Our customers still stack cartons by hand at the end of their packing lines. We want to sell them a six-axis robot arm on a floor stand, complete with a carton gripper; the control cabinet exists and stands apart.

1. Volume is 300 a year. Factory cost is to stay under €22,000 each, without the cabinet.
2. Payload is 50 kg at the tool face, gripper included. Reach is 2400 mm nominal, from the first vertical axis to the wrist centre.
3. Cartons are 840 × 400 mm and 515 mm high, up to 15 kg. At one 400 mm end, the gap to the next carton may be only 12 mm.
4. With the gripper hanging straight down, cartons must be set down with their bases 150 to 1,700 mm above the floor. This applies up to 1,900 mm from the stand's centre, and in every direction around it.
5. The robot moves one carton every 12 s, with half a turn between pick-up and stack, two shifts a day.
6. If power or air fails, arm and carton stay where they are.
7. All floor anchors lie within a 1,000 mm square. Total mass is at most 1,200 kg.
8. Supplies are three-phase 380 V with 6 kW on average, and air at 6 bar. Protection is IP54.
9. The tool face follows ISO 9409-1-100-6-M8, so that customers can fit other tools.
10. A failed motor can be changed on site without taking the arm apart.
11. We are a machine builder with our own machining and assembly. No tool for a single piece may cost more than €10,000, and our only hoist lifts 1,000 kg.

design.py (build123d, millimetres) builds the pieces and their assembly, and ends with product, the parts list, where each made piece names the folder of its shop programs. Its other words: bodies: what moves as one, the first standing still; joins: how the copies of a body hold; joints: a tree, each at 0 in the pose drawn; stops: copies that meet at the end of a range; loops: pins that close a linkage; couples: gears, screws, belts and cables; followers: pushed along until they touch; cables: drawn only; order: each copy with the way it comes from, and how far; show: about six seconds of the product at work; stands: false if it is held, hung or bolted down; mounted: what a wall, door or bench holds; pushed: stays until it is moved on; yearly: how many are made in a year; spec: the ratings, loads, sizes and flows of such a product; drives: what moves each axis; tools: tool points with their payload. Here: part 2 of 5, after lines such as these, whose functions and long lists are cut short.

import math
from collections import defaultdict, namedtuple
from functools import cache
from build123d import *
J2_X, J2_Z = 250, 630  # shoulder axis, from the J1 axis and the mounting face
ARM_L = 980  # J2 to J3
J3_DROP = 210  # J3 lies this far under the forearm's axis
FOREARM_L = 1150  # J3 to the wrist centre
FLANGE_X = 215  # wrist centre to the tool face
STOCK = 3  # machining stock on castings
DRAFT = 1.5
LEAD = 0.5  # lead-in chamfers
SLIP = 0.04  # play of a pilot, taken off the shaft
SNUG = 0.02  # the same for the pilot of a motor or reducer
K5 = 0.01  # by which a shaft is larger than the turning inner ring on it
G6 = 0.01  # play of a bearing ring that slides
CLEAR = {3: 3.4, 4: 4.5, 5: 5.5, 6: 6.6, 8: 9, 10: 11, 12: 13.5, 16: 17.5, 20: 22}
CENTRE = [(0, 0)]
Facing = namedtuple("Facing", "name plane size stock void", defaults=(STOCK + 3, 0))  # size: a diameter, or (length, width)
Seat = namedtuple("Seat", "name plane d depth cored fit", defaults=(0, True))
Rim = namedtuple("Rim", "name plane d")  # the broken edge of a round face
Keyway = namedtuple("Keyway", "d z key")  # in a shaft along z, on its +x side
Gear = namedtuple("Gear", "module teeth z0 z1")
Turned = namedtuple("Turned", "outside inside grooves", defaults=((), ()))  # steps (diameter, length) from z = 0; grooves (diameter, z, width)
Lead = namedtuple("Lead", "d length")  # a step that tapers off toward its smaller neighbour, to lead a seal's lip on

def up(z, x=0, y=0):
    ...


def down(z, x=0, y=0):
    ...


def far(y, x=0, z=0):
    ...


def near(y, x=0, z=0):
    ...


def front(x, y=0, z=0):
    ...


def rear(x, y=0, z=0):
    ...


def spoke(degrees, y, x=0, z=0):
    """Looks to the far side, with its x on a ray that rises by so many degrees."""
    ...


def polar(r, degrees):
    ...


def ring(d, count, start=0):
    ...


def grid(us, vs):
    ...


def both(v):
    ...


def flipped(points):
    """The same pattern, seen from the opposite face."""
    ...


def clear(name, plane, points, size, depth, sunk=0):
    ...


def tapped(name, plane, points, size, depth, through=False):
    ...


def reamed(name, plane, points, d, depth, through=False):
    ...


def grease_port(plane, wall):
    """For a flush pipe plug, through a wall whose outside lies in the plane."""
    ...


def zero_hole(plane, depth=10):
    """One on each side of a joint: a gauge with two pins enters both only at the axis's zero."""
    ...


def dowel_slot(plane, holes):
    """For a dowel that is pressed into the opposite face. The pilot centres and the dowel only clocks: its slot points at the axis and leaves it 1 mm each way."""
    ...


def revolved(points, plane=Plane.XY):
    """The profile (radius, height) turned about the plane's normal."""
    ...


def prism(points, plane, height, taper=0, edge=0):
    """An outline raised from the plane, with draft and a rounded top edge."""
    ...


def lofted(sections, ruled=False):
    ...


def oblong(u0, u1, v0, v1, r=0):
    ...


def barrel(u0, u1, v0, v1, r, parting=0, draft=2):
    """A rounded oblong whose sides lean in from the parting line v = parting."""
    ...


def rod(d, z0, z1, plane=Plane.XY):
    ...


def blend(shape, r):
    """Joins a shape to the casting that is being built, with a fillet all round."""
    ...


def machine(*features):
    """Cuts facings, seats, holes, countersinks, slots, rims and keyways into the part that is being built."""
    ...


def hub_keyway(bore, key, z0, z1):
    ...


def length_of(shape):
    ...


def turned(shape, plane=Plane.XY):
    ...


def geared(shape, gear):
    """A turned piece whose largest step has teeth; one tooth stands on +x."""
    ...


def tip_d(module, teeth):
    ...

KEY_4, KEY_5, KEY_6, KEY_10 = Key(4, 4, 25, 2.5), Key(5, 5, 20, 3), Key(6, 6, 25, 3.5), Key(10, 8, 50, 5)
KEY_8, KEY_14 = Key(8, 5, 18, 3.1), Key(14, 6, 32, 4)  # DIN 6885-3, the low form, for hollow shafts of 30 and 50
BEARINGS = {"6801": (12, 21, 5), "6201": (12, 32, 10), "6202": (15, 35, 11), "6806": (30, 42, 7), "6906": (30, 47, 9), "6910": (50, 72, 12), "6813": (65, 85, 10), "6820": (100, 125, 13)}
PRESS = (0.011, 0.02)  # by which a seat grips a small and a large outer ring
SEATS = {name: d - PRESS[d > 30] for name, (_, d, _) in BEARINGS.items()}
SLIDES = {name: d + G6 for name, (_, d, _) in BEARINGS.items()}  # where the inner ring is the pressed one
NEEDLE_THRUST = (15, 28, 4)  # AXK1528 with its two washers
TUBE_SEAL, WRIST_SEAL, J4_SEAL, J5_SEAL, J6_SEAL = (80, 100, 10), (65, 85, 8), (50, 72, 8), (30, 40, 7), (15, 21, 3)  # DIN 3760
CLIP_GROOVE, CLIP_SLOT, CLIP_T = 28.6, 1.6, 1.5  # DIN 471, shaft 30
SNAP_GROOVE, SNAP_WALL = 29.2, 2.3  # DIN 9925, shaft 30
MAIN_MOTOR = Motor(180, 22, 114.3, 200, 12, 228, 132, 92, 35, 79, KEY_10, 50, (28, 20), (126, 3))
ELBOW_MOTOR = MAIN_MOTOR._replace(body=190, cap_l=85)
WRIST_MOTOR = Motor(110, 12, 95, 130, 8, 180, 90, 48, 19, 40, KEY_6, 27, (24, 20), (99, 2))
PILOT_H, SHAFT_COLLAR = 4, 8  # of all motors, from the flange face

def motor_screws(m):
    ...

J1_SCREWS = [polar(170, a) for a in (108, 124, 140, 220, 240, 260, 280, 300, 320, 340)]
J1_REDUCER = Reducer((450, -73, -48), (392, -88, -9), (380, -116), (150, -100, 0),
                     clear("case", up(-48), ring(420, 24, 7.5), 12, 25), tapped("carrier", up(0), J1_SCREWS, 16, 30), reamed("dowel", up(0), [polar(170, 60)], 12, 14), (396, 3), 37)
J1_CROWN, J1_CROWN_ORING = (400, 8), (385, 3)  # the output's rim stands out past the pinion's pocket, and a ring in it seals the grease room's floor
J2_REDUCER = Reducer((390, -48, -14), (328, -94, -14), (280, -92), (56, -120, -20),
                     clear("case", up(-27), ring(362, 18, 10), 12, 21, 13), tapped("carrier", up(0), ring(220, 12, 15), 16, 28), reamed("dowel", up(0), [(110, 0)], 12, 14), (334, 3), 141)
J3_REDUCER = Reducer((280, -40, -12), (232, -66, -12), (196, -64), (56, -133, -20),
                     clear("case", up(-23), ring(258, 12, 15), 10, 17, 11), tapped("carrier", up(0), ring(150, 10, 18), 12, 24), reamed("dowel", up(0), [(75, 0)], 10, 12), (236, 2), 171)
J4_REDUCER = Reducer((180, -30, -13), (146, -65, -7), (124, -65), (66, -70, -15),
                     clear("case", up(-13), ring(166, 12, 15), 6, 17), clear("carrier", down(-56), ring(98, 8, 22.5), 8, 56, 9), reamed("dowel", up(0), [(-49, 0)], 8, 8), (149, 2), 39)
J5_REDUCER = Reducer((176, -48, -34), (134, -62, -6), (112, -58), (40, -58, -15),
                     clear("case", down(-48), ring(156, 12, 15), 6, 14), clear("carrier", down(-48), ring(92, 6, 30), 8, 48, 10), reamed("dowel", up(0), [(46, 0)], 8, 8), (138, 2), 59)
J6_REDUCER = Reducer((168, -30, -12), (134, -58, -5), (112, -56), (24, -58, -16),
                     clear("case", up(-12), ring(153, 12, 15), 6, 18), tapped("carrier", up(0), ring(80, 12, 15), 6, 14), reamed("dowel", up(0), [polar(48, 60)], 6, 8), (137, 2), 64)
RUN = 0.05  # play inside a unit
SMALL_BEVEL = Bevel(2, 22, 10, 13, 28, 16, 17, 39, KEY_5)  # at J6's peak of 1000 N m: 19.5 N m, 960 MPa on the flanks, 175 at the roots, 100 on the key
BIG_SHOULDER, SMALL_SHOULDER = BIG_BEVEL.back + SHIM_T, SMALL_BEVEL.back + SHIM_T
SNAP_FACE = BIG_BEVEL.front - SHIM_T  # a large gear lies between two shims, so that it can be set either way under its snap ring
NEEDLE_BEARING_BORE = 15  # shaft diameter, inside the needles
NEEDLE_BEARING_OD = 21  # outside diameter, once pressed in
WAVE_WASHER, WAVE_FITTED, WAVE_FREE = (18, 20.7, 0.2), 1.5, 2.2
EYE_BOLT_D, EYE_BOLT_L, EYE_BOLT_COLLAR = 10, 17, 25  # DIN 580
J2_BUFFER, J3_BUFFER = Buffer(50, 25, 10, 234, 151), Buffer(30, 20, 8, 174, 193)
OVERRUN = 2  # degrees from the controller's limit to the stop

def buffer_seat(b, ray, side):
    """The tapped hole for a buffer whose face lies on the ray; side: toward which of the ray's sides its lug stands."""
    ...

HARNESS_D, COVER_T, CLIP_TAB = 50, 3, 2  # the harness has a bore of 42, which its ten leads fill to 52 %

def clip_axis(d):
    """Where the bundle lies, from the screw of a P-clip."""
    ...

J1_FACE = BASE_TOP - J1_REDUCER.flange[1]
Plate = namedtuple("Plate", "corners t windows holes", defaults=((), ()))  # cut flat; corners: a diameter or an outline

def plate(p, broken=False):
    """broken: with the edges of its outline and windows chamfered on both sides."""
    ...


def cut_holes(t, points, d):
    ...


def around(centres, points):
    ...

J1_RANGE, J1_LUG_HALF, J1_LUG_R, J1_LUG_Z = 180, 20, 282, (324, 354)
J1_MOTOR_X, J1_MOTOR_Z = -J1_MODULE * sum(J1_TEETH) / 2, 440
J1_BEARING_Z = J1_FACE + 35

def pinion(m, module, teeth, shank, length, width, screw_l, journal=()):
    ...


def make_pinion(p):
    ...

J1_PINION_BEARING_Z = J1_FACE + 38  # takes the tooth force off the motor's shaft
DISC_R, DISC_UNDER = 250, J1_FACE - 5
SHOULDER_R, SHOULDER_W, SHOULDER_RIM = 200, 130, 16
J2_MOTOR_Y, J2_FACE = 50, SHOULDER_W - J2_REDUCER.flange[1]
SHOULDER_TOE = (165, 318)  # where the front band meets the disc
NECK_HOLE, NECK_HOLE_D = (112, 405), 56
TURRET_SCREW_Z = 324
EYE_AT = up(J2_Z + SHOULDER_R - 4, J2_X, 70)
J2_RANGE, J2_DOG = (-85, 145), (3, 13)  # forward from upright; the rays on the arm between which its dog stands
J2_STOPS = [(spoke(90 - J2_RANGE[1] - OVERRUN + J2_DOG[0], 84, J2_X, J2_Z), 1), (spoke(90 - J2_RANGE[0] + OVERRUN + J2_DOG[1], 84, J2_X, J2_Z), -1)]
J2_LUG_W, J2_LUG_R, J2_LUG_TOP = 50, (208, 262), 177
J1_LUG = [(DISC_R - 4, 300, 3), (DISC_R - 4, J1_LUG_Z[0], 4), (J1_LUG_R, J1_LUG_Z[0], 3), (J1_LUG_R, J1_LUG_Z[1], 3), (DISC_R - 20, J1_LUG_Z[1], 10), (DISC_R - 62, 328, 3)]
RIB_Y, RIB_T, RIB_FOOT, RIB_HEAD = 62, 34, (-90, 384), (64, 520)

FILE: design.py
def j2_lug(side, inner):
    """Its outline on the ray of its buffer's face."""
    v = J2_BUFFER.h - (J2_BUFFER.y - J2_STOPS[0][0].origin.Y) * math.tan(math.radians(DRAFT))
    return oblong(inner, J2_LUG_R[1] + (inner < J2_LUG_R[0]), *sorted((side * v, side * (v + J2_LUG_W))), 8)


def rib_edge(along):
    """A place on the rib's sloping edge, with x down the slope."""
    slope = (Vector(RIB_HEAD[0], 0, RIB_HEAD[1]) - Vector(RIB_FOOT[0], 0, RIB_FOOT[1])).normalized()
    lean, normal = math.tan(math.radians(DRAFT)), slope.cross(Vector(0, 1, 0))
    return Plane(Vector(RIB_FOOT[0], RIB_Y + RIB_T / 2, RIB_FOOT[1]) + slope * along - normal * (lean * RIB_T / 2), -slope, normal + Vector(0, lean, 0))


TURRET_CLIP = rib_edge(145)


def teardrop(inset=0, floor=SHOULDER_TOE[1]):
    """The shoulder's outline in x and z: a drum that leans forward on its neck."""
    r, (x, z) = SHOULDER_R - inset, SHOULDER_TOE
    slope = math.degrees(math.atan2(J2_Z - z, J2_X - x) - math.asin(SHOULDER_R / math.hypot(J2_X - x, J2_Z - z)))
    tx, tz = (c + d for c, d in zip((J2_X, J2_Z), polar(r, slope - 90)))
    with BuildSketch() as shape:
        with BuildLine():
            Polyline((J2_X - r, J2_Z), (J2_X - r, floor), (tx - (tz - floor) / math.tan(math.radians(slope)), floor), (tx, tz))
            ThreePointArc((tx, tz), (J2_X, J2_Z + r), (J2_X - r, J2_Z))
        make_face()
        fillet(shape.vertices().group_by(Axis.Y)[0], 12)
    return shape.face()


@cache
def turret_body():
    m, low = MAIN_MOTOR.frame / 2 + 3, DISC_UNDER - STOCK
    with BuildPart() as turret:
        add(revolved([(0, low), (DISC_R, low), (DISC_R, 312, 4), (DISC_R - 12, 316, 4), (DISC_R - 14, 333, 8), (80, 348, 30), (62, 358, 6), (0, 363)]))
        add(lofted([(near(0), teardrop()), (near(SHOULDER_W + STOCK), teardrop(3))], ruled=True))
        blend(lofted([(up(z, J1_MOTOR_X), barrel(*both(h), *both(h), r)) for z, h, r in ((320, 80, 70), (388, 80, 70), (410, m, 16), (J1_MOTOR_Z + 8, m, 16))], ruled=True), 8)
        add(prism(flipped([(RIB_FOOT[0], 320), (RIB_HEAD[0], 320), RIB_HEAD, RIB_FOOT]), far(RIB_Y), RIB_T, DRAFT))
        for ray, side in J2_STOPS:
            add(prism(j2_lug(side, SHOULDER_R - 18), ray, SHOULDER_W - ray.origin.Y - 2, DRAFT + 0.5))
            add(prism(j2_lug(side, J2_LUG_R[0]), ray, J2_LUG_TOP - ray.origin.Y, DRAFT, edge=3))
        for plane, way in ((near(0), 1), (far(0), -1)):  # J1's lug
            add(prism([(x, way * z, r) for x, z, r in J1_LUG], plane, J1_LUG_HALF, DRAFT))
    return turret.part


@cache
def turret_rooms():
    """Gear room under the disc, the motor's dish and the reducer's well."""
    with BuildPart() as gears:
        add(revolved([(0, 270), (134, 270), (134, J1_BEARING_Z - 1, 8), (42, J1_BEARING_Z - 1), (42, 375), (0, 375)]))
        add(revolved([(0, 270), (38, 270), (38, J1_PINION_BEARING_Z - 6), (33, J1_PINION_BEARING_Z - 2), (33, J1_PINION_BEARING_Z + 16), (53, J1_PINION_BEARING_Z + 22), (53, J1_MOTOR_Z + 20), (0, J1_MOTOR_Z + 20)], up(0, J1_MOTOR_X)))
    with BuildPart() as shoulder:
        extrude(near(J2_MOTOR_Y - STOCK) * teardrop(SHOULDER_RIM, 362), J2_MOTOR_Y, dir=(0, -1, 0))
        fillet(shoulder.faces().sort_by(Axis.Y)[-1].edges(), 10)
        add(revolved([(0, 40), (53, 40), (53, 79), (160, 79, 4), (160, SHOULDER_W + 12), (0, SHOULDER_W + 12)], far(0, J2_X, J2_Z)))
        add(rod(NECK_HOLE_D, 30, SHOULDER_W, far(0, *NECK_HOLE)))
        with BuildSketch(near(SHOULDER_W + 12)) as neck:  # cored out behind the dish's floor
            add(teardrop(SHOULDER_RIM + 4, 366))
            with Locations((J2_X, J2_Z)):
                Circle(SHOULDER_R - 4, mode=Mode.SUBTRACT)
            fillet(neck.vertices().group_by(Axis.Y)[-1] + neck.vertices().group_by(Axis.X)[-1], 5)
        extrude(amount=SHOULDER_W + 12 - 72)
    return gears.part, shoulder.part


TURRET_UNDER = [Facing("underside", down(DISC_UNDER), 2 * DISC_R + 10, 4, 266), Seat("carrier pilot", down(DISC_UNDER), J1_CROWN[0], J1_FACE - DISC_UNDER, 266),
                Seat("bearing", down(J1_BEARING_Z - 1), SLIDES["6820"], 14, 84), Seat("relief", down(J1_BEARING_Z + 13), 116, 2, 84, False),
                Seat("seal", down(J1_BEARING_Z + 15), TUBE_SEAL[1], TUBE_SEAL[2], 84), dowel_slot(down(J1_FACE), J1_REDUCER.dowel), Rim("underside", down(DISC_UNDER), 2 * DISC_R)]
TURRET_OVER = [Facing("J1 motor face", up(J1_MOTOR_Z, J1_MOTOR_X), (206, 206), 12), Seat("J1 motor pilot", up(J1_MOTOR_Z, J1_MOTOR_X), MAIN_MOTOR.pilot, 6, 106),
               Seat("pinion bearing", up(J1_PINION_BEARING_Z + 17.5, J1_MOTOR_X), SLIDES["6910"], 23, 66),
               clear("carrier screws", up(TURRET_SCREW_Z), J1_SCREWS, 16, TURRET_SCREW_Z - J1_FACE, 22), Facing("eye bolt", EYE_AT, EYE_BOLT_COLLAR + 5)]
TURRET_NEAR = [Facing("J2 motor face", near(J2_MOTOR_Y, J2_X, J2_Z), 256, void=106), Seat("J2 motor pilot", near(J2_MOTOR_Y, J2_X, J2_Z), MAIN_MOTOR.pilot, 6, 106)]
TURRET_FAR = [Facing("J2 reducer face", far(SHOULDER_W, J2_X, J2_Z), 2 * SHOULDER_R + 10, 12, 320), Seat("J2 reducer pilot", far(SHOULDER_W, J2_X, J2_Z), J2_REDUCER.body[0], 48, 320),
              Seat("J2 motor pilot, in line with the reducer's", far(79, J2_X, J2_Z), MAIN_MOTOR.pilot, 79 - J2_MOTOR_Y + STOCK + 1, 106)]
TURRET_HOLES = [tapped("J1 motor", TURRET_OVER[0].plane, motor_screws(MAIN_MOTOR), 12, 22), tapped("J2 motor", TURRET_NEAR[0].plane, motor_screws(MAIN_MOTOR), 12, 21),
                tapped("J2 reducer", TURRET_FAR[0].plane, J2_REDUCER.case_holes.points, 12, 27), tapped("eye bolt", EYE_AT, CENTRE, EYE_BOLT_D, EYE_BOLT_L + 3)]
J2_NIPPLE = near(J2_MOTOR_Y, J2_X, J2_Z + 112)
TURRET_PORTS = [grease_port(up(345, 0, -110), 24), grease_port(near(J2_MOTOR_Y, J2_X + 59, J2_Z - 102), 29)]  # J1's filler and J2's drain
J2_BUFFER_SEATS = [buffer_seat(J2_BUFFER, *stop) for stop in J2_STOPS]
TURRET_HOLES += [tapped("grease", J2_NIPPLE, CENTRE, 6, 29, True), *TURRET_PORTS, *J2_BUFFER_SEATS, tapped("harness clip", TURRET_CLIP, CENTRE, 5, 10),
                 zero_hole(far(DISC_R, z=298)), zero_hole(front(J2_X + SHOULDER_R - 2, 110, J2_Z))]


def make_turret():
    with BuildPart() as turret:
        add(turret_body())
        add(turret_rooms(), mode=Mode.SUBTRACT)
        machine(*TURRET_UNDER, *TURRET_OVER, *TURRET_NEAR, *TURRET_FAR, *TURRET_HOLES)
    return turret.part


# ---------------------------------------------------------------- lower arm; x from J2 to J3
ARM_PARTING, ARM_BACK = 258, 320
J3_MOTOR_Y, ELBOW_DRUM = 75, (130, 176)
J3_FACE = ELBOW_DRUM[1] - J3_REDUCER.flange[1]
Hub = namedtuple("Hub", "x r rim face web reducer")  # rim: its near side; web: where the screws bear
ARM_HUBS = [Hub(0, 192, J2_FACE - 10, J2_FACE, J2_FACE + 28, J2_REDUCER), Hub(ARM_L, 148, J3_FACE - 8, J3_FACE, J3_FACE + 22, J3_REDUCER)]
HUB_WALL = 24
# x, underside, back, near side, far side, corner
ARM_ROWS = [(30, -176, 158, 184, 314, 30), (170, -178, 104, 188, 314, 36), (320, -167, 74, 194, 313, 38), (460, -153, 56, 200, 312, 38),
            (600, -141, 47, 205, 311, 36), (730, -136, 51, 210, 311, 34), (850, -137, 68, 214, 312, 32), (960, -136, 100, 216, 313, 28)]
ARM_ROOM_ROWS = [(100, -110, 84, 214, 299, 24), (190, -140, 82, 208, 300, 26), (320, -152, 60, 207, 300, 26), (460, -139, 42, 213, 299, 26),
                 (600, -127, 34, 218, 298, 24), (730, -122, 38, 223, 298, 22), (820, -112, 46, 234, 298, 18), (900, -76, 50, 244, 298, 12)]
J3_RANGE, J3_FACES = (10, 265), (160, 204)  # on the controller's scale, where 180 is square; the rays on the arm on which the two buffers' faces lie
J3_STOPS = [(spoke(degrees, 226, ARM_L), side) for degrees, side in zip(J3_FACES, (-1, 1))]
J3_BUFFER_SEATS = [buffer_seat(J3_BUFFER, *stop) for stop in J3_STOPS]
ARM_PAD = (625, 695, -148)  # on the underside: from, to, level
CLIP_ASIDE = clip_axis(HARNESS_D)[0]
ARM_CLIPS = [far(ARM_BACK, x, CLIP_ASIDE - 25) for x in (330, 650)]


def sector(radii, rays, r=5):
    """Between two rays, in a plane that looks to the near side."""
    return [(*polar(radii[0], rays[0]), r), (*polar(radii[1], rays[0]), r), (*polar(radii[1], rays[1]), r), (*polar(radii[0], rays[1]), r)]


def j3_block():
    """Stands between the two buffers."""
    corners = [ray.from_local_coords((r, side * (J3_BUFFER.h - (ray.origin.Y - J3_BUFFER.y) * math.tan(math.radians(DRAFT))))) for ray, side in J3_STOPS for r in (J3_BUFFER.r - side * 19, J3_BUFFER.r + side * 19)]
    return [(p.X, p.Z, 3) for p in corners]


def arm_loft(rows):
    return lofted([(front(x), barrel(z0, z1, -y1, -y0, r, -ARM_PARTING)) for x, z0, z1, y0, y1, r in rows])


def hub_covers(h):
    return ring(2 * h.r - HUB_WALL - 2, 6, 30)


@cache
def arm_body():
    with BuildPart() as arm:
        add(arm_loft(ARM_ROWS))
        for h in ARM_HUBS:
            pilot, low, high = h.reducer.carrier[0] / 2 - 4, h.rim - STOCK, ARM_BACK + STOCK
            blend(revolved([(0, h.face - STOCK), (pilot - 1, h.face - STOCK), (pilot, low), (h.r - 3, low), (h.r, ARM_PARTING), (h.r - 2, high), (0, high)], far(0, h.x)), 8)
        add(prism(sector(J2_LUG_R, J2_DOG), near(200), 62, DRAFT, edge=4))
        add(prism(j3_block(), near(J3_STOPS[0][0].origin.Y), 49, DRAFT, edge=2))
        for plane, way in ((near(ARM_PARTING), 1), (far(ARM_PARTING), -1)):
            add(prism(oblong(*ARM_PAD[:2], *sorted(way * z for z in (ARM_PAD[2], ARM_PAD[2] + 20)), 5), plane, 24, 3))
        for seat in ARM_CLIPS:
            add(prism(oblong(*both(19), -14, CLIP_ASIDE + 12, 10), seat.offset(-16), 16 + STOCK, 5))
    return arm.part


@cache
def arm_room():
    with BuildPart() as room:
        add(arm_loft(ARM_ROOM_ROWS))
        for h in ARM_HUBS:
            add(revolved([(0, h.web + STOCK), (h.r - HUB_WALL, h.web + STOCK, 12), (h.r - HUB_WALL, ARM_BACK + 10), (0, ARM_BACK + 10)], far(0, h.x)))
    return room.part


ARM_NEAR = [f for h in ARM_HUBS for f in (Facing("hub rim", near(h.rim, h.x), 2 * h.r + 2, 4, h.reducer.carrier[0] - 8), Seat("carrier pilot", near(h.rim, h.x), h.reducer.carrier[0], h.face - h.rim))]
ARM_NEAR += [f for h in ARM_HUBS for f in (dowel_slot(near(h.face, h.x), h.reducer.dowel), Rim("hub rim", near(h.rim, h.x), 2 * h.r - 6))]
ARM_FAR = [f for h in ARM_HUBS for f in (Facing("cover face", far(ARM_BACK, h.x), 2 * h.r + 6, 8, 2 * (h.r - HUB_WALL)), Facing("screw face", far(h.web, h.x), h.reducer.carrier[0] - 12))]
ARM_FAR += [Rim("cover face", far(ARM_BACK, h.x), 2 * h.r - 4) for h in ARM_HUBS]
ARM_FAR += [Facing("clip seat", seat.shift_origin(seat.from_local_coords((0, CLIP_ASIDE / 2))), (44, 64), STOCK + 1) for seat in ARM_CLIPS]
ARM_SCREWS = [clear("carrier screws", far(h.web, h.x), h.reducer.carrier_holes.points, h.reducer.carrier_holes.d, h.web - h.face) for h in ARM_HUBS]
ARM_HOLES = [*ARM_SCREWS, *[tapped("cover screws", far(ARM_BACK, h.x), hub_covers(h), 6, 12) for h in ARM_HUBS],
             *J3_BUFFER_SEATS, *[tapped("harness clip", seat, CENTRE, 5, 10) for seat in ARM_CLIPS], zero_hole(down(2 - ARM_HUBS[0].r, y=185)), zero_hole(up(ARM_HUBS[1].r - 1, ARM_L, 224))]


def make_lower_arm():
    with BuildPart() as arm:
        add(arm_body())
        add(arm_room(), mode=Mode.SUBTRACT)
        machine(*ARM_NEAR, *ARM_FAR, *ARM_HOLES)
    return arm.part


SHOULDER_COVER, ELBOW_COVER = (Plate(2 * h.r - 6, COVER_T, (), [cut_holes(COVER_T, hub_covers(h), CLEAR[6]), tapped("harness clip", up(COVER_T), [(0, -CLIP_ASIDE)], 5, COVER_T, True)]) for h in ARM_HUBS)


def make_shoulder_cover():
    with BuildPart() as cover:
        add(plate(SHOULDER_COVER, broken=True))
    return cover.part


def make_elbow_cover():
    with BuildPart() as cover:
        add(plate(ELBOW_COVER))
    return cover.part


# ---------------------------------------------------------------- elbow; x along the forearm from J3, z from the forearm's axis
CASE_REAR, CASE_FLOOR, CASE_HALF, CASE_WALL = 100, 182, 124, 17
CASE_UNDER, CASE_TOP = -104, 150
NOSE_R, NOSE_X = 90, 345
J4_FACE = NOSE_X - J4_REDUCER.flange[1]
ELBOW_R = 142
MOTOR_PLATE_T = 18
WRIST_MOTOR_X = CASE_REAR - MOTOR_PLATE_T
WRIST_MODULE, WRIST_TEETH = 2, {"J4": (58, 22), "J5": (53, 27), "J6": (48, 32)}  # each pinion passes the gears behind its own
WRIST_MOTOR_R = WRIST_MODULE * sum(WRIST_TEETH["J4"]) / 2
WRIST_MOTOR_TURN = {"J4": 0, "J5": 240, "J6": 120}  # from the top toward the near side
PLATE_SCREWS = [*grid([141], both(48)), *grid([78], both(115)), *grid([24], both(115)), *grid([-94], both(42))]
PLATE_DOWELS = grid([51], both(115))
WEB_Y, WEB_T, WEB_FLANGE = 120, 35, 24  # a channel joins the gear case to the J3 drum: this web, and a flange on each edge
WEB_REAR, WEB_FILLET = CASE_REAR + 6, 12  # where the web meets its rear flange
WEB_EDGE = [(40, 120), (WEB_REAR, 112)]  # under the motor plate
J3_DOGS = (J3_FACES[1] + J3_RANGE[1] + OVERRUN - 450, J3_FACES[0] + J3_RANGE[0] - OVERRUN - 90)  # the rays of their outer faces
J3_DOG_R, J3_DOG_W, J3_DOG_TOP = (154, 192), 15, 205
J3_RIB_R, J3_RIB_FROM, J3_RIB_TOP = (164, 188), 12, 201  # a rib backs each dog against the other, from so many degrees behind their faces
CASE_BOSSES = [near(-CASE_HALF - 5, 148, z) for z in (78, -58)]  # filler and drain


def case_section(inset=0, top=CASE_TOP, corner=16):
    """Corners (z, -y) of the gear case; top and underside lean from the parting."""
    h, low, top = CASE_HALF - inset, CASE_UNDER + inset, top - inset
    return [(top + 3, 0), (top, 72 - inset * 0.4, corner), (top - 52 + inset * 0.6, h, corner), (low + 2, h, corner), (low - 3, 0),
            (low + 1, 34 - inset * 0.6 - h, corner), (low + 34 - inset * 0.6, -h, corner), (top - 52 + inset * 0.6, -h, corner), (top, inset * 0.4 - 72, corner)]


@cache
def elbow_body():
    m, drum, root = ELBOW_MOTOR.frame / 2 + 2, far(0, 0, -J3_DROP), WEB_Y + WEB_T - 2
    with BuildPart() as flange:  # the rear one, with the strip of the web that is filleted to it
        add(prism([(10, -92), (10, -102), (WEB_Y, -212), (root, -212), (root, -60), (WEB_Y, -60), (WEB_Y - 30, -92)], Plane.YZ.offset(WEB_REAR), WEB_FLANGE))
        blend(prism([*WEB_EDGE, (WEB_REAR + 8, WEB_EDGE[1][1]), (WEB_REAR + 8, 186), (WEB_EDGE[0][0], 186)], far(WEB_Y), WEB_T / 2, DRAFT), WEB_FILLET)
    with BuildPart() as elbow:
        add(lofted([(front(CASE_REAR - STOCK), case_section()), (front(165), case_section()), (front(212), case_section(3, 128)), (front(226), case_section(16, 118, 14)), (front(238), [(0.5 * u, 0.5 * v, *r) for u, v, *r in case_section(16, 118, 7)])], ruled=True))
        add(revolved([(0, 200), (NOSE_R + 14, 200), (NOSE_R + 12, 228), (NOSE_R - 2, 250, 30), (NOSE_R - 4, 300, 8), (NOSE_R + 1, 312, 4), (NOSE_R + 1, NOSE_X + STOCK), (0, NOSE_X + STOCK + 5)], front(0)))
        add(revolved([(0, ELBOW_DRUM[0]), (ELBOW_R, ELBOW_DRUM[0], 6), (ELBOW_R - 1.5, ELBOW_DRUM[1] + STOCK), (0, ELBOW_DRUM[1] + STOCK)], drum))
        add(prism([(208, -30, 30), (208, 135, 50), (106, 296), (20, 296), WEB_EDGE[0], (*WEB_EDGE[1], 4), (WEB_REAR, -30, 10)], far(WEB_Y), WEB_T, DRAFT, edge=4))
        u, v = polar(J3_DOG_R[1] + 4, J3_DOGS[1] + 1)
        add(prism([(20, 100), (u, J3_DROP - v, 6), (130, 32), (130, 150)], far(ELBOW_DRUM[0]), WEB_Y + WEB_T - ELBOW_DRUM[0], DRAFT))  # ear for the upper dog
        for rays in ((J3_DOGS[0], J3_DOGS[0] + J3_DOG_W), (J3_DOGS[1] - J3_DOG_W, J3_DOGS[1])):
            add(prism(flipped(sector(J3_DOG_R, rays)), drum.offset(root), J3_DOG_TOP - root, DRAFT, edge=3))
        add(prism(flipped(sector(J3_RIB_R, (J3_DOGS[0] + J3_RIB_FROM, J3_DOGS[1] - J3_RIB_FROM))), drum.offset(root), J3_RIB_TOP - root, DRAFT, edge=3))
        add(prism(oblong(*both(m), *both(m), 22), drum.offset(J3_MOTOR_Y - STOCK), ELBOW_DRUM[0] - J3_MOTOR_Y + 2 * STOCK))
        add(prism([(208 - WEB_FLANGE, 60), (208, 60), (208, 135, 50), (106, 296), (106 - WEB_FLANGE, 290), (208 - WEB_FLANGE, 128, 26)], far(J3_MOTOR_Y + 3), WEB_Y - J3_MOTOR_Y - 3))
        add(flange.part)
        for boss in CASE_BOSSES:
            add(revolved([(0, -14), (20, -14), (17, 0, 3), (0, 0)], boss))
        add(prism(oblong(*both(30), *both(34), 26), near(-NOSE_R + 22, 266, -22), 50, -8), mode=Mode.SUBTRACT)  # dimple that thins the nose
    return elbow.part


@cache
def elbow_rooms():
    with BuildPart() as gears:
        add(prism(case_section(CASE_WALL, corner=14), front(CASE_REAR - 10), CASE_FLOOR - CASE_REAR + 9, edge=8))
        add(revolved(oblong(48, 82, 160, CASE_FLOOR + 11, 6), front(0)))  # thins the floor round the bearing's boss
        add(revolved([(0, 170), (30, 170), (30, 204), (54, 204, 10), (54, 300), (69, 305), (69, NOSE_X + 14), (0, NOSE_X + 14)], front(0)))
    with BuildPart() as drum:
        add(revolved([(0, J3_MOTOR_Y - 6), (53, J3_MOTOR_Y - 6), (53, 102), (77, 110), (77, 146), (112, 146, 2), (112, ELBOW_DRUM[1] + 10), (0, ELBOW_DRUM[1] + 10)], far(0, 0, -J3_DROP)))
    return gears.part, drum.part


J3_MOTOR_AT, J3_SEAT = near(J3_MOTOR_Y, 0, -J3_DROP), far(ELBOW_DRUM[1], 0, -J3_DROP)
ELBOW_REAR = [Facing("motor plate face", rear(CASE_REAR, z=(CASE_TOP + CASE_UNDER) / 2), (CASE_TOP - CASE_UNDER + 12, 2 * CASE_HALF + 6), 4),
              Seat("J4 tube bearing", rear(CASE_FLOOR - 1), SEATS["6910"], 13, 60), Seat("relief", rear(CASE_FLOOR + 12), 65, 11, 60, False)]
ELBOW_FRONT = [Facing("J4 reducer face", front(NOSE_X), 2 * NOSE_R + 10, 10, 138), Seat("J4 reducer pilot", front(NOSE_X), J4_REDUCER.body[0], 37, 138), Rim("J4 reducer face", front(NOSE_X), 2 * NOSE_R + 2)]
ELBOW_FAR = [Facing("J3 reducer face", J3_SEAT, 2 * ELBOW_R + 6, 8, 224), Seat("J3 reducer pilot", J3_SEAT, J3_REDUCER.body[0], 28, 224), Rim("J3 reducer face", J3_SEAT, 2 * ELBOW_R - 3),
             Seat("J3 motor pilot, in line with the reducer's", far(103.5, 0, -J3_DROP), ELBOW_MOTOR.pilot, 103.5 - J3_MOTOR_Y + STOCK + 1, 106)]
ELBOW_NEAR = [Facing("J3 motor face", J3_MOTOR_AT, (188, 188), 4), Seat("J3 motor pilot", J3_MOTOR_AT, ELBOW_MOTOR.pilot, 6, 106)]
J3_NIPPLE = near(ELBOW_DRUM[0], -104, -J3_DROP)
ELBOW_PORTS = [grease_port(near(ELBOW_DRUM[0], 0, -J3_DROP - 104), 16), grease_port(up(NOSE_R - 3, 280), 34), grease_port(down(3 - NOSE_R, 280), 34),  # J3's drain, J4's filler and drain
               *[grease_port(boss, CASE_WALL + 7) for boss in CASE_BOSSES]]
ELBOW_HOLES = [tapped("motor plate", rear(CASE_REAR), PLATE_SCREWS, 8, 20), reamed("dowels", rear(CASE_REAR), PLATE_DOWELS, 8, 12),
               tapped("J4 reducer", front(NOSE_X), J4_REDUCER.case_holes.points, 6, 16), tapped("J3 reducer", J3_SEAT, J3_REDUCER.case_holes.points, 10, 22),
               tapped("J3 motor", J3_MOTOR_AT, motor_screws(ELBOW_MOTOR), 12, 22), tapped("grease", J3_NIPPLE, CENTRE, 6, 16, True), *ELBOW_PORTS,
               zero_hole(rear(-ELBOW_R, 155, -J3_DROP)), zero_hole(up(NOSE_R + 1, 325))]


def make_elbow_housing():
    with BuildPart() as elbow:
        add(elbow_body())
        add(elbow_rooms(), mode=Mode.SUBTRACT)
        machine(*ELBOW_REAR, *ELBOW_FRONT, *ELBOW_FAR, *ELBOW_NEAR, *ELBOW_HOLES)
    return elbow.part


# Motor plate: u up, v toward the far side, its motor face on top
WRIST_MOTORS_AT = [polar(WRIST_MOTOR_R, -turn) for turn in WRIST_MOTOR_TURN.values()]
YOKE_SCREWS, STAY_SCREWS = grid([160], both(24)), (-70, -52)
STAY_SCREW_Z = 6.5  # clear of the floor of the J6 motor's pilot
PLATE_TOP, PINION_HOLE = up(MOTOR_PLATE_T), 72
MOTOR_PLATE = Plate([(172, -40, 8), (172, 40, 8), (CASE_TOP, 72, 16), (98, CASE_HALF + 2, 16), (CASE_UNDER, CASE_HALF + 2, 12), (CASE_UNDER, -CASE_HALF - 2, 12), (98, -CASE_HALF - 2, 16), (CASE_TOP, -72, 16)],
                    MOTOR_PLATE_T, (), [cut_holes(MOTOR_PLATE_T, WRIST_MOTORS_AT, PINION_HOLE)])
WRIST_NIPPLE, CASE_DRAIN = (70, 88), grease_port(up(MOTOR_PLATE_T, -76), MOTOR_PLATE_T)
MOTOR_PLATE_CUTS = [*[Seat("motor pilot", up(MOTOR_PLATE_T, *at), WRIST_MOTOR.pilot, 6, PINION_HOLE) for at in WRIST_MOTORS_AT],
                    clear("plate screws", up(MOTOR_PLATE_T - 9), PLATE_SCREWS, 8, MOTOR_PLATE_T - 9, 9),
                    tapped("motor screws", PLATE_TOP, around(WRIST_MOTORS_AT, motor_screws(WRIST_MOTOR)), 8, MOTOR_PLATE_T, True),
                    tapped("yoke and grease nipple", PLATE_TOP, [*YOKE_SCREWS, WRIST_NIPPLE], 6, MOTOR_PLATE_T, True), reamed("dowels", PLATE_TOP, PLATE_DOWELS, 8.1, MOTOR_PLATE_T, True),
                    tapped("stay", near(-CASE_HALF - 2, z=STAY_SCREW_Z), grid(STAY_SCREWS, [0]), 5, 12), CASE_DRAIN]


def make_motor_plate():
    with BuildPart() as piece:
        add(plate(MOTOR_PLATE))
        machine(*MOTOR_PLATE_CUTS)
    return piece.part


# ---------------------------------------------------------------- gear stack and the three concentric shafts
STACK_W, STACK_X = 16, {"J6": 109, "J5": 133, "J4": 154}
STACK_D = {j: tip_d(WRIST_MODULE, teeth[0]) for j, teeth in WRIST_TEETH.items()}
STACK_TEETH = {j: Gear(WRIST_MODULE, teeth[0], 0, STACK_W) for j, teeth in WRIST_TEETH.items()}
J4_TUBE_D, TUBE_D, SPINDLE_D = 50, 30, 12
TUBE_REAR, TUBE_NOSE, SMALL_NOSE = 128, SMALL_SHOULDER + NEEDLE_THRUST[2], SMALL_BEVEL.front + 0.5
J4_PINION, J5_PINION, J6_PINION = (pinion(WRIST_MOTOR, WRIST_MODULE, WRIST_TEETH[j][1], 36, STACK_X[j] + STACK_W + 1 - WRIST_MOTOR_X - SHAFT_COLLAR + 2 * (j == "J6"), STACK_W + 2 + 2 * (j == "J6"), screw)
                                   for j, screw in (("J4", 55), ("J5", 35), ("J6", 20)))


def make_j4_pinion():
    return make_pinion(J4_PINION)


def make_j5_pinion():
    return make_pinion(J5_PINION)


def make_j6_pinion():
    return make_pinion(J6_PINION)


J4_TUBE = Turned([(STACK_D["J4"], STACK_W), (56, CASE_FLOOR - STACK_X["J4"] - STACK_W), (J4_TUBE_D + K5, 14), (J4_TUBE_D - SLIP, 188), Lead(J4_TUBE_D - SLIP, 5)], [(SEATS["6806"], 7), (J5_SEAL[1], 9), (34, 219)])
J4_TUBE_KEYWAY = Keyway(J4_TUBE_D, 176, KEY_14)


def make_j4_gear_tube():
    with BuildPart() as tube:
        add(geared(J4_TUBE, STACK_TEETH["J4"]))
        machine(J4_TUBE_KEYWAY)
    return tube.part


TUBE_FLOAT = 0.5  # between the J5 gear and the bearing behind which the tube floats
J5_GEAR_L = STACK_X["J4"] - STACK_X["J5"] - TUBE_FLOAT
J5_GEAR = Turned([(STACK_D["J5"], STACK_W), (38, J5_GEAR_L - STACK_W)], [(TUBE_D, J5_GEAR_L)])
J6_GEAR_L = 28  # its hub reaches into the J5 tube, to give the key its length

J6_BEARING_X = STACK_X["J6"] + J6_GEAR_L
J6_GEAR = Turned([(STACK_D["J6"], STACK_W), (20, J6_GEAR_L - STACK_W - 1), (15, 1)], [(SPINDLE_D, J6_GEAR_L)])


def make_j5_gear():
    with BuildPart() as gear:
        add(geared(J5_GEAR, STACK_TEETH["J5"]))
        hub_keyway(TUBE_D, KEY_8, 0, length_of(J5_GEAR))
    return gear.part


def make_j6_gear():
    with BuildPart() as gear:
        add(geared(J6_GEAR, STACK_TEETH["J6"]))
        hub_keyway(SPINDLE_D, KEY_4, 0, length_of(J6_GEAR))
    return gear.part


WRIST_JOINT = 945  # between forearm and wrist housing
SLEEVE_FLANGE, SLEEVE_D = (86, 8), 66
SLEEVE_REAR, SLEEVE_FRONT = WRIST_JOINT - SLEEVE_FLANGE[1] / 2, FOREARM_L - BIG_SHOULDER
SLEEVE_BEARINGS = (SLEEVE_FRONT - 50, SLEEVE_FRONT - 9)
SLEEVE_L = SLEEVE_FRONT - SLEEVE_REAR
SLEEVE = Turned([(SLEEVE_FLANGE[0] - SLIP, SLEEVE_FLANGE[1]), (SLEEVE_D - SLIP, 26), (60, SLEEVE_L - SLEEVE_FLANGE[1] - 26)], [(50, SLEEVE_L - 50), (SLIDES["6906"], 9), (J5_SEAL[1], 32), (SLIDES["6906"], 9)])


def make_bearing_sleeve():
    """Carries the J5 tube in the wrist housing; its flange centres the wrist on the forearm."""
    with BuildPart() as sleeve:
        add(turned(SLEEVE))
    return sleeve.part


# The J5 tube is pressed together from two halves, so that the steady has a bored seat at mid-span; the joint holds 100 N m at its loosest, the motor gives 29
TUBE_BAR, TUBE_BORE, TUBE_JOINT_X = 33, 17, 600
TUBE_SOCKET, TUBE_GRIP, STEADY = (28, 30), 0.04, (15, 21, 20)
TAIL_L, TUBE_L = TUBE_JOINT_X - TUBE_REAR, FOREARM_L - TUBE_NOSE - TUBE_JOINT_X
TUBE_ENDS = (STACK_X["J4"] + 19 - TUBE_REAR, FOREARM_L - TUBE_NOSE - SLEEVE_BEARINGS[0])
TUBE_SEATS = (J6_BEARING_X - TUBE_REAR + 5 + WAVE_FITTED, 66)  # at the rear a ball bearing on a wave washer; at the nose a seal and two needle bearings
NEEDLE_SEAT, STEADY_SEAT = NEEDLE_BEARING_OD - PRESS[1], (STEADY[1] - 0.04, STEADY[2] + 1)  # N6; H7 against the bush's r6
J5_TAIL = Turned([(TUBE_D - G6, TUBE_ENDS[0]), (TUBE_BAR, TAIL_L - TUBE_ENDS[0]), (TUBE_SOCKET[0] + TUBE_GRIP, TUBE_SOCKET[1] - LEAD)],
                 [(SLIDES["6801"], TUBE_SEATS[0]), (TUBE_BORE, TAIL_L + TUBE_SOCKET[1] - LEAD - TUBE_SEATS[0])], [(CLIP_GROOVE, STACK_X["J5"] - TUBE_REAR - CLIP_SLOT, CLIP_SLOT)])
J5_TUBE = Turned([(TUBE_BAR, TUBE_L - TUBE_ENDS[1]), (TUBE_D + K5, TUBE_ENDS[1])], [TUBE_SOCKET, STEADY_SEAT, (TUBE_BORE, TUBE_L - TUBE_SOCKET[1] - STEADY_SEAT[1] - TUBE_SEATS[1]), (NEEDLE_SEAT, TUBE_SEATS[1])],
                 [(SNAP_GROOVE, TUBE_L + TUBE_NOSE - SNAP_FACE, CLIP_SLOT)])
J5_TAIL_KEYWAY, J5_TUBE_KEYWAY = Keyway(TUBE_D, 15.5, KEY_8), Keyway(TUBE_D, TUBE_L - 14, KEY_8)


def make_j5_tail_tube():
    with BuildPart() as tube:
        add(turned(J5_TAIL))
        machine(J5_TAIL_KEYWAY)
    return tube.part


def make_j5_tube():
    with BuildPart() as tube:
        add(turned(J5_TUBE))
        machine(J5_TUBE_KEYWAY)
    return tube.part


SPINDLE_REAR = STACK_X["J6"] + 0.3
SPINDLE_L = FOREARM_L - SMALL_NOSE - SPINDLE_REAR
SPINDLE_ENDS = (J6_BEARING_X + 5 - SPINDLE_REAR, SMALL_SHOULDER - SMALL_NOSE)
SPINDLE_BAR = NEEDLE_BEARING_BORE  # the needles run on its hardened and ground skin
J6_SHAFT = Turned([(SPINDLE_D + K5, SPINDLE_ENDS[0]), (SPINDLE_BAR, SPINDLE_L - sum(SPINDLE_ENDS)), (SMALL_BEVEL.bore + K5, SPINDLE_ENDS[1])])
MITRE_KEY_Z, MITRE_TAP = (SMALL_BEVEL.back - SMALL_NOSE) / 2 + LEAD, 16  # from the end of its shaft
J6_SHAFT_KEYWAYS = [Keyway(SPINDLE_D, J6_GEAR_L / 2, KEY_4), Keyway(SMALL_BEVEL.bore, SPINDLE_L - MITRE_KEY_Z, KEY_5)]
J6_SHAFT_TAPS = [tapped("end screw", down(0), CENTRE, 5, 12), tapped("end screw", up(SPINDLE_L), CENTRE, 5, MITRE_TAP)]


def make_j6_shaft():
    with BuildPart() as shaft:
        add(turned(J6_SHAFT))
        machine(*J6_SHAFT_KEYWAYS, *J6_SHAFT_TAPS)
    return shaft.part


def make_steady():
    """Halves the J6 shaft's span, and so lifts its whirling speed from 2100 to over 8000 rpm; it runs at 2000."""
    bore, d, length = STEADY
    with BuildPart() as bush:
        add(turned(Turned([(d, length)], [(bore + RUN, length)])))
    return bush.part


# ---------------------------------------------------------------- forearm; the elbow's frame
FOREARM_ROOT = J4_FACE - 4
WRIST_FLANGE_R, WRIST_SCREWS, WRIST_SCREW_X = 74, ring(124, 8, 22.5), WRIST_JOINT - 29
PAD_X, PAD_Z = (505, 770), 60
PAD_TOP = up(PAD_Z, sum(PAD_X) / 2)
LINE_CLIP = (105, 0)


@cache
def forearm_body():
    with BuildPart() as forearm:
        add(revolved([(0, FOREARM_ROOT - 7), (69, FOREARM_ROOT - STOCK), (69, 392, 30), (57, 470, 300), (55, 690, 900), (44, 894, 16), (53, WRIST_SCREW_X - 6), (WRIST_FLANGE_R, WRIST_SCREW_X - STOCK),
                      (WRIST_FLANGE_R, WRIST_JOINT + STOCK), (0, WRIST_JOINT + 7)], front(0)))
        blend(prism(oblong(*PAD_X, *both(21), 12), up(30), PAD_Z + STOCK - 30, 4), 4)
    return forearm.part


@cache
def forearm_room():
    with BuildPart() as room:
        add(revolved([(0, FOREARM_ROOT - 12), (34, FOREARM_ROOT - 12), (34, 404), (50, 424, 20), (46, 470), (44, 690), (33, 895), (33, WRIST_JOINT + 12), (0, WRIST_JOINT + 12)], front(0)))
    return room.part


FOREARM_REAR = [Facing("root", rear(FOREARM_ROOT), 146, 9, 68), Seat("carrier pilot", rear(FOREARM_ROOT), J4_REDUCER.carrier[0], 4, 68),
                Seat("seal", rear(J4_FACE), J4_SEAL[1], J4_SEAL[2], 68), tapped("carrier screws", rear(J4_FACE), J4_REDUCER.carrier_holes.points, 8, 17), dowel_slot(rear(J4_FACE), J4_REDUCER.dowel),
                Rim("root", rear(FOREARM_ROOT), 138)]
WRIST_DOWEL = reamed("dowel", front(WRIST_JOINT), [(62, 0)], 8, 8)
FOREARM_FRONT = [Facing("wrist face", front(WRIST_JOINT), 156, 9, 66), Seat("sleeve pilot", front(WRIST_JOINT), SLEEVE_FLANGE[0], SLEEVE_FLANGE[1] / 2, 66), WRIST_DOWEL,
                 Rim("wrist face", front(WRIST_JOINT), 2 * WRIST_FLANGE_R)]
FOREARM_SCREWS = clear("wrist screws", front(WRIST_JOINT), WRIST_SCREWS, 8, WRIST_JOINT - WRIST_SCREW_X)
FLANGE_BACK = (54, 10)  # cut back to this radius over this width, for the screws' heads
FOREARM_TOP = [Facing("pad", PAD_TOP, (PAD_X[1] - PAD_X[0] + 20, 60)), tapped("line clip", PAD_TOP, [LINE_CLIP], 5, 9), zero_hole(up(69, 385))]


def make_forearm():
    with BuildPart() as forearm:
        add(forearm_body())
        add(forearm_room(), mode=Mode.SUBTRACT)
        add(revolved(oblong(FLANGE_BACK[0], WRIST_FLANGE_R + 5, 0, FLANGE_BACK[1]), rear(WRIST_SCREW_X)), mode=Mode.SUBTRACT)
        machine(*FOREARM_REAR, *FOREARM_FRONT, FOREARM_SCREWS, *FOREARM_TOP)
    return forearm.part


# ---------------------------------------------------------------- wrist; the origin is the wrist centre
WRIST_REAR, NECK_R, HUB_R = WRIST_JOINT - FOREARM_L, 49, 64
TRUNNION_Y, J5_FACE = -50, 54
CARTRIDGE_D, CARTRIDGE_PILOT, CARTRIDGE_SCREWS = 65, 42, ring(53, 4, 45)
WRIST_NIPPLE_AT, WRIST_DRAIN = near(-NECK_R - 3, -112), grease_port(far(NECK_R, -112), 15)


@cache
def wrist_body():
    with BuildPart() as wrist:
        add(revolved([(0, WRIST_REAR - STOCK), (WRIST_FLANGE_R, WRIST_REAR - STOCK), (WRIST_FLANGE_R, WRIST_REAR + 32, 6), (NECK_R + 1, WRIST_REAR + 40, 14), (NECK_R, -70), (NECK_R - 2, -20), (0, -18)], front(0)))
        blend(revolved([(0, TRUNNION_Y - 8), (HUB_R - 8, TRUNNION_Y - STOCK, 3), (HUB_R - 6, 16, 30), (HUB_R, 34, 20), (HUB_R, J5_FACE + 6), (0, J5_FACE + 12)], far(0)), 8)
        add(revolved([(0, -10), (10, -10), (8, STOCK), (0, STOCK + 1)], WRIST_NIPPLE_AT))
    return wrist.part


@cache
def wrist_room():
    with BuildPart() as room:
        add(revolved([(0, WRIST_REAR - 12), (30, WRIST_REAR - 12), (30, WRIST_REAR + 32), (35, WRIST_REAR + 40), (35, -10), (0, -10)], front(0)))
        add(revolved([(0, TRUNNION_Y - 12), (16, TRUNNION_Y - 12), (16, -33), (37, -33, 4), (37, J5_FACE + 16), (0, J5_FACE + 16)], far(0)))
    return room.part


WRIST_BACK = [Facing("forearm face", rear(WRIST_REAR), 156, 9, 60), Seat("sleeve flange", rear(WRIST_REAR), SLEEVE_FLANGE[0], SLEEVE_FLANGE[1] / 2, 60),
              Seat("sleeve", rear(WRIST_REAR + SLEEVE_FLANGE[1] / 2), SLEEVE_D, 34, 60), tapped("wrist screws", rear(WRIST_REAR), WRIST_SCREWS, 8, 18), dowel_slot(rear(WRIST_REAR), WRIST_DOWEL),
              Rim("forearm face", rear(WRIST_REAR), 2 * WRIST_FLANGE_R)]
WRIST_NEAR = [Facing("trunnion face", near(TRUNNION_Y), 2 * HUB_R - 8, 8, 32), tapped("cartridge screws", near(TRUNNION_Y), CARTRIDGE_SCREWS, 5, 12),
              Facing("nipple", WRIST_NIPPLE_AT, 30), tapped("grease", WRIST_NIPPLE_AT, CENTRE, 6, 18, True)]
WRIST_FAR = [Facing("reducer side", far(J5_FACE + 3), 2 * HUB_R + 8, 9, 74), Seat("carrier pilot", far(J5_FACE + 3), J5_REDUCER.carrier[0], 3, 74),
             tapped("carrier screws", far(J5_FACE), J5_REDUCER.carrier_holes.points, 8, 14), dowel_slot(far(J5_FACE), J5_REDUCER.dowel)]
WRIST_PILOT = Seat("cartridge pilot", near(TRUNNION_Y), CARTRIDGE_PILOT, 18, 32)  # bored in one clamping with the carrier's
WRIST_HOLES = [WRIST_DRAIN, zero_hole(up(HUB_R, y=44), 8)]


def make_wrist_housing():
    with BuildPart() as wrist:
        add(wrist_body())
        add(wrist_room(), mode=Mode.SUBTRACT)
        machine(*WRIST_BACK, WRIST_PILOT, *WRIST_NEAR, *WRIST_FAR, *WRIST_HOLES)
    return wrist.part


# The fork; x points to the tool
TRAIN_MODULE, TRAIN_TEETH = 2, (20, 32)
IDLER_X = TRAIN_MODULE * sum(TRAIN_TEETH) / 2
LAYSHAFT_X = 2 * IDLER_X
CHEEK = (-54, -92)  # near cheek, inside and outside
DRUM_CHEEK, J5_DRUM_R = (60, J5_FACE - J5_REDUCER.flange[2]), 98
CHEEK_R, CHEEK_END, CHEEK_END_HALF = 66, 156, 56
J6_FACE, J6_HOUSING_R = FLANGE_X - 13, 84
J6_SEAT = J6_FACE + J6_REDUCER.flange[1]
TRUNNION_BEARING_Y, TRUNNION_SHOULDER_Y, TRUNNION_LIP = -72, -82, 80
LAY_SEAT_Y, LAY_FLANGE, LAY_PILOT, LAY_SCREWS, LAY_CORE = -82, 72, 48, ring(60, 4, 45), 42  # the pilot lets the mitre gear through
SIDE_COVER_SCREWS = [(-56, 0), *grid([-10], both(55)), *grid([66], both(52)), *grid([141], both(42))]


def cheek_outline(inset=0):
    r, end, half = CHEEK_R - inset, CHEEK_END - inset, CHEEK_END_HALF - inset
    a, b = polar(r, 86), polar(r, -86)
    with BuildSketch() as shape:
        with BuildLine():
            ThreePointArc(a, (-r, 0), b)
            Polyline(b, (end - 2, -half), (end, 0), (end - 2, half), a)
        make_face()
        fillet(shape.vertices().group_by(Axis.X)[-2], 22 - inset / 2)
    return shape.face()


def slab(y0, y1):
    """What lies between two faces that lean from the parting z = 0."""
    return prism(barrel(y0, y1, *both(120), 0, draft=1.2), Plane.YZ.offset(-150), 400)


@cache
def fork_body():
    with BuildPart() as near_cheek:
        extrude(near(CHEEK[0] + 5) * cheek_outline(), 60, dir=(0, -1, 0))
        add(slab(CHEEK[1] - STOCK - 1, CHEEK[0]), mode=Mode.INTERSECT)
    with BuildPart() as far_cheek:
        with BuildSketch(far(DRUM_CHEEK[0] - 5)):
            with BuildLine():
                ThreePointArc(polar(J5_DRUM_R, 74), (-J5_DRUM_R, 0), polar(J5_DRUM_R, -74))
                Polyline(polar(J5_DRUM_R, -74), (CHEEK_END - 2, -CHEEK_END_HALF), (CHEEK_END, 0), (CHEEK_END - 2, CHEEK_END_HALF), polar(J5_DRUM_R, 74))
            make_face()
        extrude(amount=50)
        add(slab(DRUM_CHEEK[0], DRUM_CHEEK[1] + STOCK + 1), mode=Mode.INTERSECT)
    with BuildPart() as fork:
        add(revolved([(0, 70), (44, 73, 12), (70, 92, 20), (72, 126, 10), (J6_HOUSING_R, 136, 6), (J6_HOUSING_R, J6_SEAT + STOCK), (0, J6_SEAT + 8)], front(0)))
        add(near_cheek.part)
        add(rod(LAY_PILOT + 20, 30, 4 - CHEEK[0], near(0, LAYSHAFT_X)))  # boss round the layshaft
        add(far_cheek.part)
    return fork.part


@cache
def fork_rooms():
    with BuildPart() as bores:
        add(revolved([(0, CHEEK[1] - 12), (36, CHEEK[1] - 12), (36, 0), (63, 20), (63, DRUM_CHEEK[1] + 12), (0, DRUM_CHEEK[1] + 12)], far(0)))
    with BuildPart() as gears:
        add(lofted([(rear(x), oblong(*both(half), -33, side, r)) for x, half, side, r in ((78, 27, 28, 20), (106, 44, 52, 24), (141, 44, 52, 24))], ruled=True))
        add(rod(126, 141, J6_SEAT + 14, front(0)))
        add(rod(LAY_CORE, 0, -CHEEK[1] + 12, near(0, LAYSHAFT_X)))
    return bores.part, gears.part


FORK_NEAR = [Facing("cover face", near(CHEEK[1], (CHEEK_END - CHEEK_R) / 2), (CHEEK_END + CHEEK_R + 20, 2 * CHEEK_R + 20)),
             Seat("bearing's shoulder", near(CHEEK[1]), TRUNNION_LIP, CHEEK[0] - CHEEK[1] + 1, 72, False),
             Seat("cartridge flange", near(CHEEK[1], LAYSHAFT_X), LAY_FLANGE + 2, LAY_SEAT_Y - CHEEK[1], LAY_CORE, False), Seat("cartridge pilot", near(LAY_SEAT_Y, LAYSHAFT_X), LAY_PILOT, 54, LAY_CORE),
             tapped("cartridge screws", near(LAY_SEAT_Y, LAYSHAFT_X), LAY_SCREWS, 5, 14), tapped("cover screws", near(CHEEK[1]), SIDE_COVER_SCREWS, 5, 14),
             Seat("idler pin", near(CHEEK[1], IDLER_X), 10, 7), tapped("idler screw", near(CHEEK[1] + 7, IDLER_X), CENTRE, 6, 16)]
FORK_FAR = [Facing("J5 reducer face", far(DRUM_CHEEK[1], (CHEEK_END - J5_DRUM_R) / 2), (CHEEK_END + J5_DRUM_R + 20, 2 * J5_DRUM_R + 20)),
            Seat("J5 reducer pilot", far(DRUM_CHEEK[1]), J5_REDUCER.body[0], 29, 126), tapped("J5 reducer", far(DRUM_CHEEK[1]), J5_REDUCER.case_holes.points, 6, 16)]
TRUNNION_MOUTH = 2  # a spot face on the cheek's inside; the seat is bored in one clamping with the reducer's pilot
TRUNNION_GRIP = 0.035  # P7: the aluminium still holds the outer ring when the wrist is warm
TRUNNION_SEAT = [Seat("trunnion's spot face", far(CHEEK[0]), 90, TRUNNION_MOUTH, 72, False),
                 Seat("trunnion bearing and seal", far(CHEEK[0] - TRUNNION_MOUTH), BEARINGS["6813"][1] - TRUNNION_GRIP, CHEEK[0] - TRUNNION_MOUTH - TRUNNION_SHOULDER_Y, 72)]
FORK_FRONT = [Facing("J6 reducer face", front(J6_SEAT), 2 * J6_HOUSING_R + 8, 10, 126), Seat("J6 reducer pilot", front(J6_SEAT), J6_REDUCER.body[0], 30, 126),
              tapped("J6 reducer", front(J6_SEAT), J6_REDUCER.case_holes.points, 6, 15), Rim("J6 reducer face", front(J6_SEAT), 2 * J6_HOUSING_R)]
FORK_PORTS = [grease_port(up(71, 112), 28), grease_port(down(-71, 112), 28)]
FORK_HOLES = [*FORK_PORTS, zero_hole(up(J5_DRUM_R, y=74)), zero_hole(down(-J6_HOUSING_R, 158), 8)]


def make_wrist_fork():
    with BuildPart() as fork:
        add(fork_body())
        add(fork_rooms(), mode=Mode.SUBTRACT)
        machine(*FORK_NEAR, *TRUNNION_SEAT, *FORK_FAR, *FORK_FRONT, *FORK_HOLES)
    return fork.part


SIDE_COVER_H, SIDE_COVER_EDGE, SIDE_COVER_ROOM = 36, 6, 30
SIDE_COVER_POCKET = oblong(-45, LAYSHAFT_X + 39, *both(45), 44)
SIDE_COVER_HOLES = clear("screws", up(SIDE_COVER_H - 13), SIDE_COVER_SCREWS, 5, SIDE_COVER_H - 13, 13)
SIDE_COVER_PORTS = [grease_port(far(64, 28, 15), 20), grease_port(near(-64, 28, 15), 20)]


def make_side_cover():
    with BuildPart() as cover:
        extrude(cheek_outline(), SIDE_COVER_H, dir=(0, 0, 1))
        fillet(cover.faces().sort_by(Axis.Z)[-1].edges(), SIDE_COVER_EDGE)
        add(prism(SIDE_COVER_POCKET, up(0), SIDE_COVER_ROOM), mode=Mode.SUBTRACT)
        machine(SIDE_COVER_HOLES, *SIDE_COVER_PORTS)
    return cover.part


SIDE_GASKET = Plate([(1 - CHEEK_R, -CHEEK_R - 2.5, 62), (CHEEK_END - 2, 1 - CHEEK_END_HALF, 21), (CHEEK_END - 2, CHEEK_END_HALF - 1, 21), (1 - CHEEK_R, CHEEK_R + 2.5, 62)], 1,
                    [SIDE_COVER_POCKET], [cut_holes(1, SIDE_COVER_SCREWS, CLEAR[5])])


def make_side_gasket():
    with BuildPart() as gasket:
        add(plate(SIDE_GASKET))
    return gasket.part


DRUM_COVER = Turned([(J5_REDUCER.flange[0], 8), (142, 12)], [(J5_REDUCER.body[0], 15), (0, 5)])
DRUM_COVER_HOLES = [clear("screws", up(8), J5_REDUCER.case_holes.points, 6, 8)]


def make_drum_cover():
    with BuildPart() as cover:
        add(turned(DRUM_COVER))
        machine(*DRUM_COVER_HOLES)
    return cover.part


# Cartridges with their gear shafts: one is the J5 trunnion, the slim one carries the layshaft
CARTRIDGE_SPIGOT, LAY_SPIGOT, CARTRIDGE_L = -TRUNNION_Y - SMALL_SHOULDER, -LAY_SEAT_Y - SMALL_SHOULDER, 50
GEAR_SHAFT_D, _, GEAR_BEARING_W = BEARINGS["6202"]
SPACER_L = CARTRIDGE_L - 2 * GEAR_BEARING_W
CARTRIDGE_BORE = [(SLIDES["6202"], GEAR_BEARING_W), (30, SPACER_L), (SLIDES["6202"], GEAR_BEARING_W)]
TRUNNION_FLOAT, TRUNNION_LEAD = 1, 5.5  # the reducer alone locates the fork: the trunnion slides in its bearing, and its collar stands off by this float
TRUNNION_L = TRUNNION_Y - TRUNNION_SHOULDER_Y + TRUNNION_FLOAT
CARTRIDGE = Turned([(CARTRIDGE_PILOT - SNUG, CARTRIDGE_SPIGOT), Lead(CARTRIDGE_D - G6, TRUNNION_LEAD), (CARTRIDGE_D - G6, TRUNNION_L - TRUNNION_LEAD), (70, CARTRIDGE_L - CARTRIDGE_SPIGOT - TRUNNION_L)], CARTRIDGE_BORE)
LAY_CARTRIDGE = Turned([(LAY_PILOT - SLIP, LAY_SPIGOT), (LAY_FLANGE, CARTRIDGE_L - LAY_SPIGOT)], CARTRIDGE_BORE)
CARTRIDGE_HOLES, LAY_CARTRIDGE_HOLES = (clear("screws", up(CARTRIDGE_L), points, 5, CARTRIDGE_L - spigot) for points, spigot in ((CARTRIDGE_SCREWS, CARTRIDGE_SPIGOT), (LAY_SCREWS, LAY_SPIGOT)))
TRAIN_Y, TRAIN_W = 97, 14
GEAR_SHAFT_END = SMALL_SHOULDER - SMALL_NOSE + LEAD  # it reaches into the bearing, so that the shim bears on the inner ring
GEAR_SHAFT = Turned([(SMALL_BEVEL.bore + K5, GEAR_SHAFT_END), (GEAR_SHAFT_D + K5, CARTRIDGE_L - LEAD), (20, TRAIN_Y - SMALL_SHOULDER - CARTRIDGE_L), (tip_d(TRAIN_MODULE, TRAIN_TEETH[0]), TRAIN_W)])
GEAR_SHAFT_TEETH = Gear(TRAIN_MODULE, TRAIN_TEETH[0], TRAIN_Y - SMALL_NOSE, TRAIN_Y - SMALL_NOSE + TRAIN_W)
GEAR_SHAFT_KEYWAY, GEAR_SHAFT_TAP = Keyway(SMALL_BEVEL.bore, MITRE_KEY_Z, KEY_5), tapped("end screw", down(0), CENTRE, 5, MITRE_TAP)
J5_SUN_KEYWAY = Keyway(TUBE_D, J5_FACE - TUBE_NOSE - 14, KEY_8)
J6_SUN_END = J6_REDUCER.sun[1] - SMALL_SHOULDER + SMALL_NOSE
J6_SUN_KEYWAY, J6_SUN_TAP = Keyway(SMALL_BEVEL.bore, J6_SUN_END + MITRE_KEY_Z, KEY_5), tapped("end screw", down(J6_SUN_END), CENTRE, 5, MITRE_TAP)


def make_cartridge():
    with BuildPart() as cartridge:
        add(turned(CARTRIDGE))
        machine(CARTRIDGE_HOLES)
    return cartridge.part


def make_lay_cartridge():
    with BuildPart() as cartridge:
        add(turned(LAY_CARTRIDGE))
        machine(LAY_CARTRIDGE_HOLES)
    return cartridge.part


SPACER = Turned([(20, SPACER_L)], [(GEAR_SHAFT_D + 0.2, SPACER_L)])


@cache
def make_spacer():
    """Takes the end screw's force from one inner ring to the other, past the balls."""
    with BuildPart() as spacer:
        add(turned(SPACER))
    return spacer.part


@cache
def make_gear_shaft():
    with BuildPart() as shaft:
        add(geared(GEAR_SHAFT, GEAR_SHAFT_TEETH))
        machine(GEAR_SHAFT_KEYWAY, GEAR_SHAFT_TAP)
    return shaft.part


IDLER_SEAT = 12
IDLER = Turned([(tip_d(TRAIN_MODULE, TRAIN_TEETH[1]), TRAIN_W)], [(SEATS["6201"], IDLER_SEAT), (28, TRAIN_W - IDLER_SEAT)])
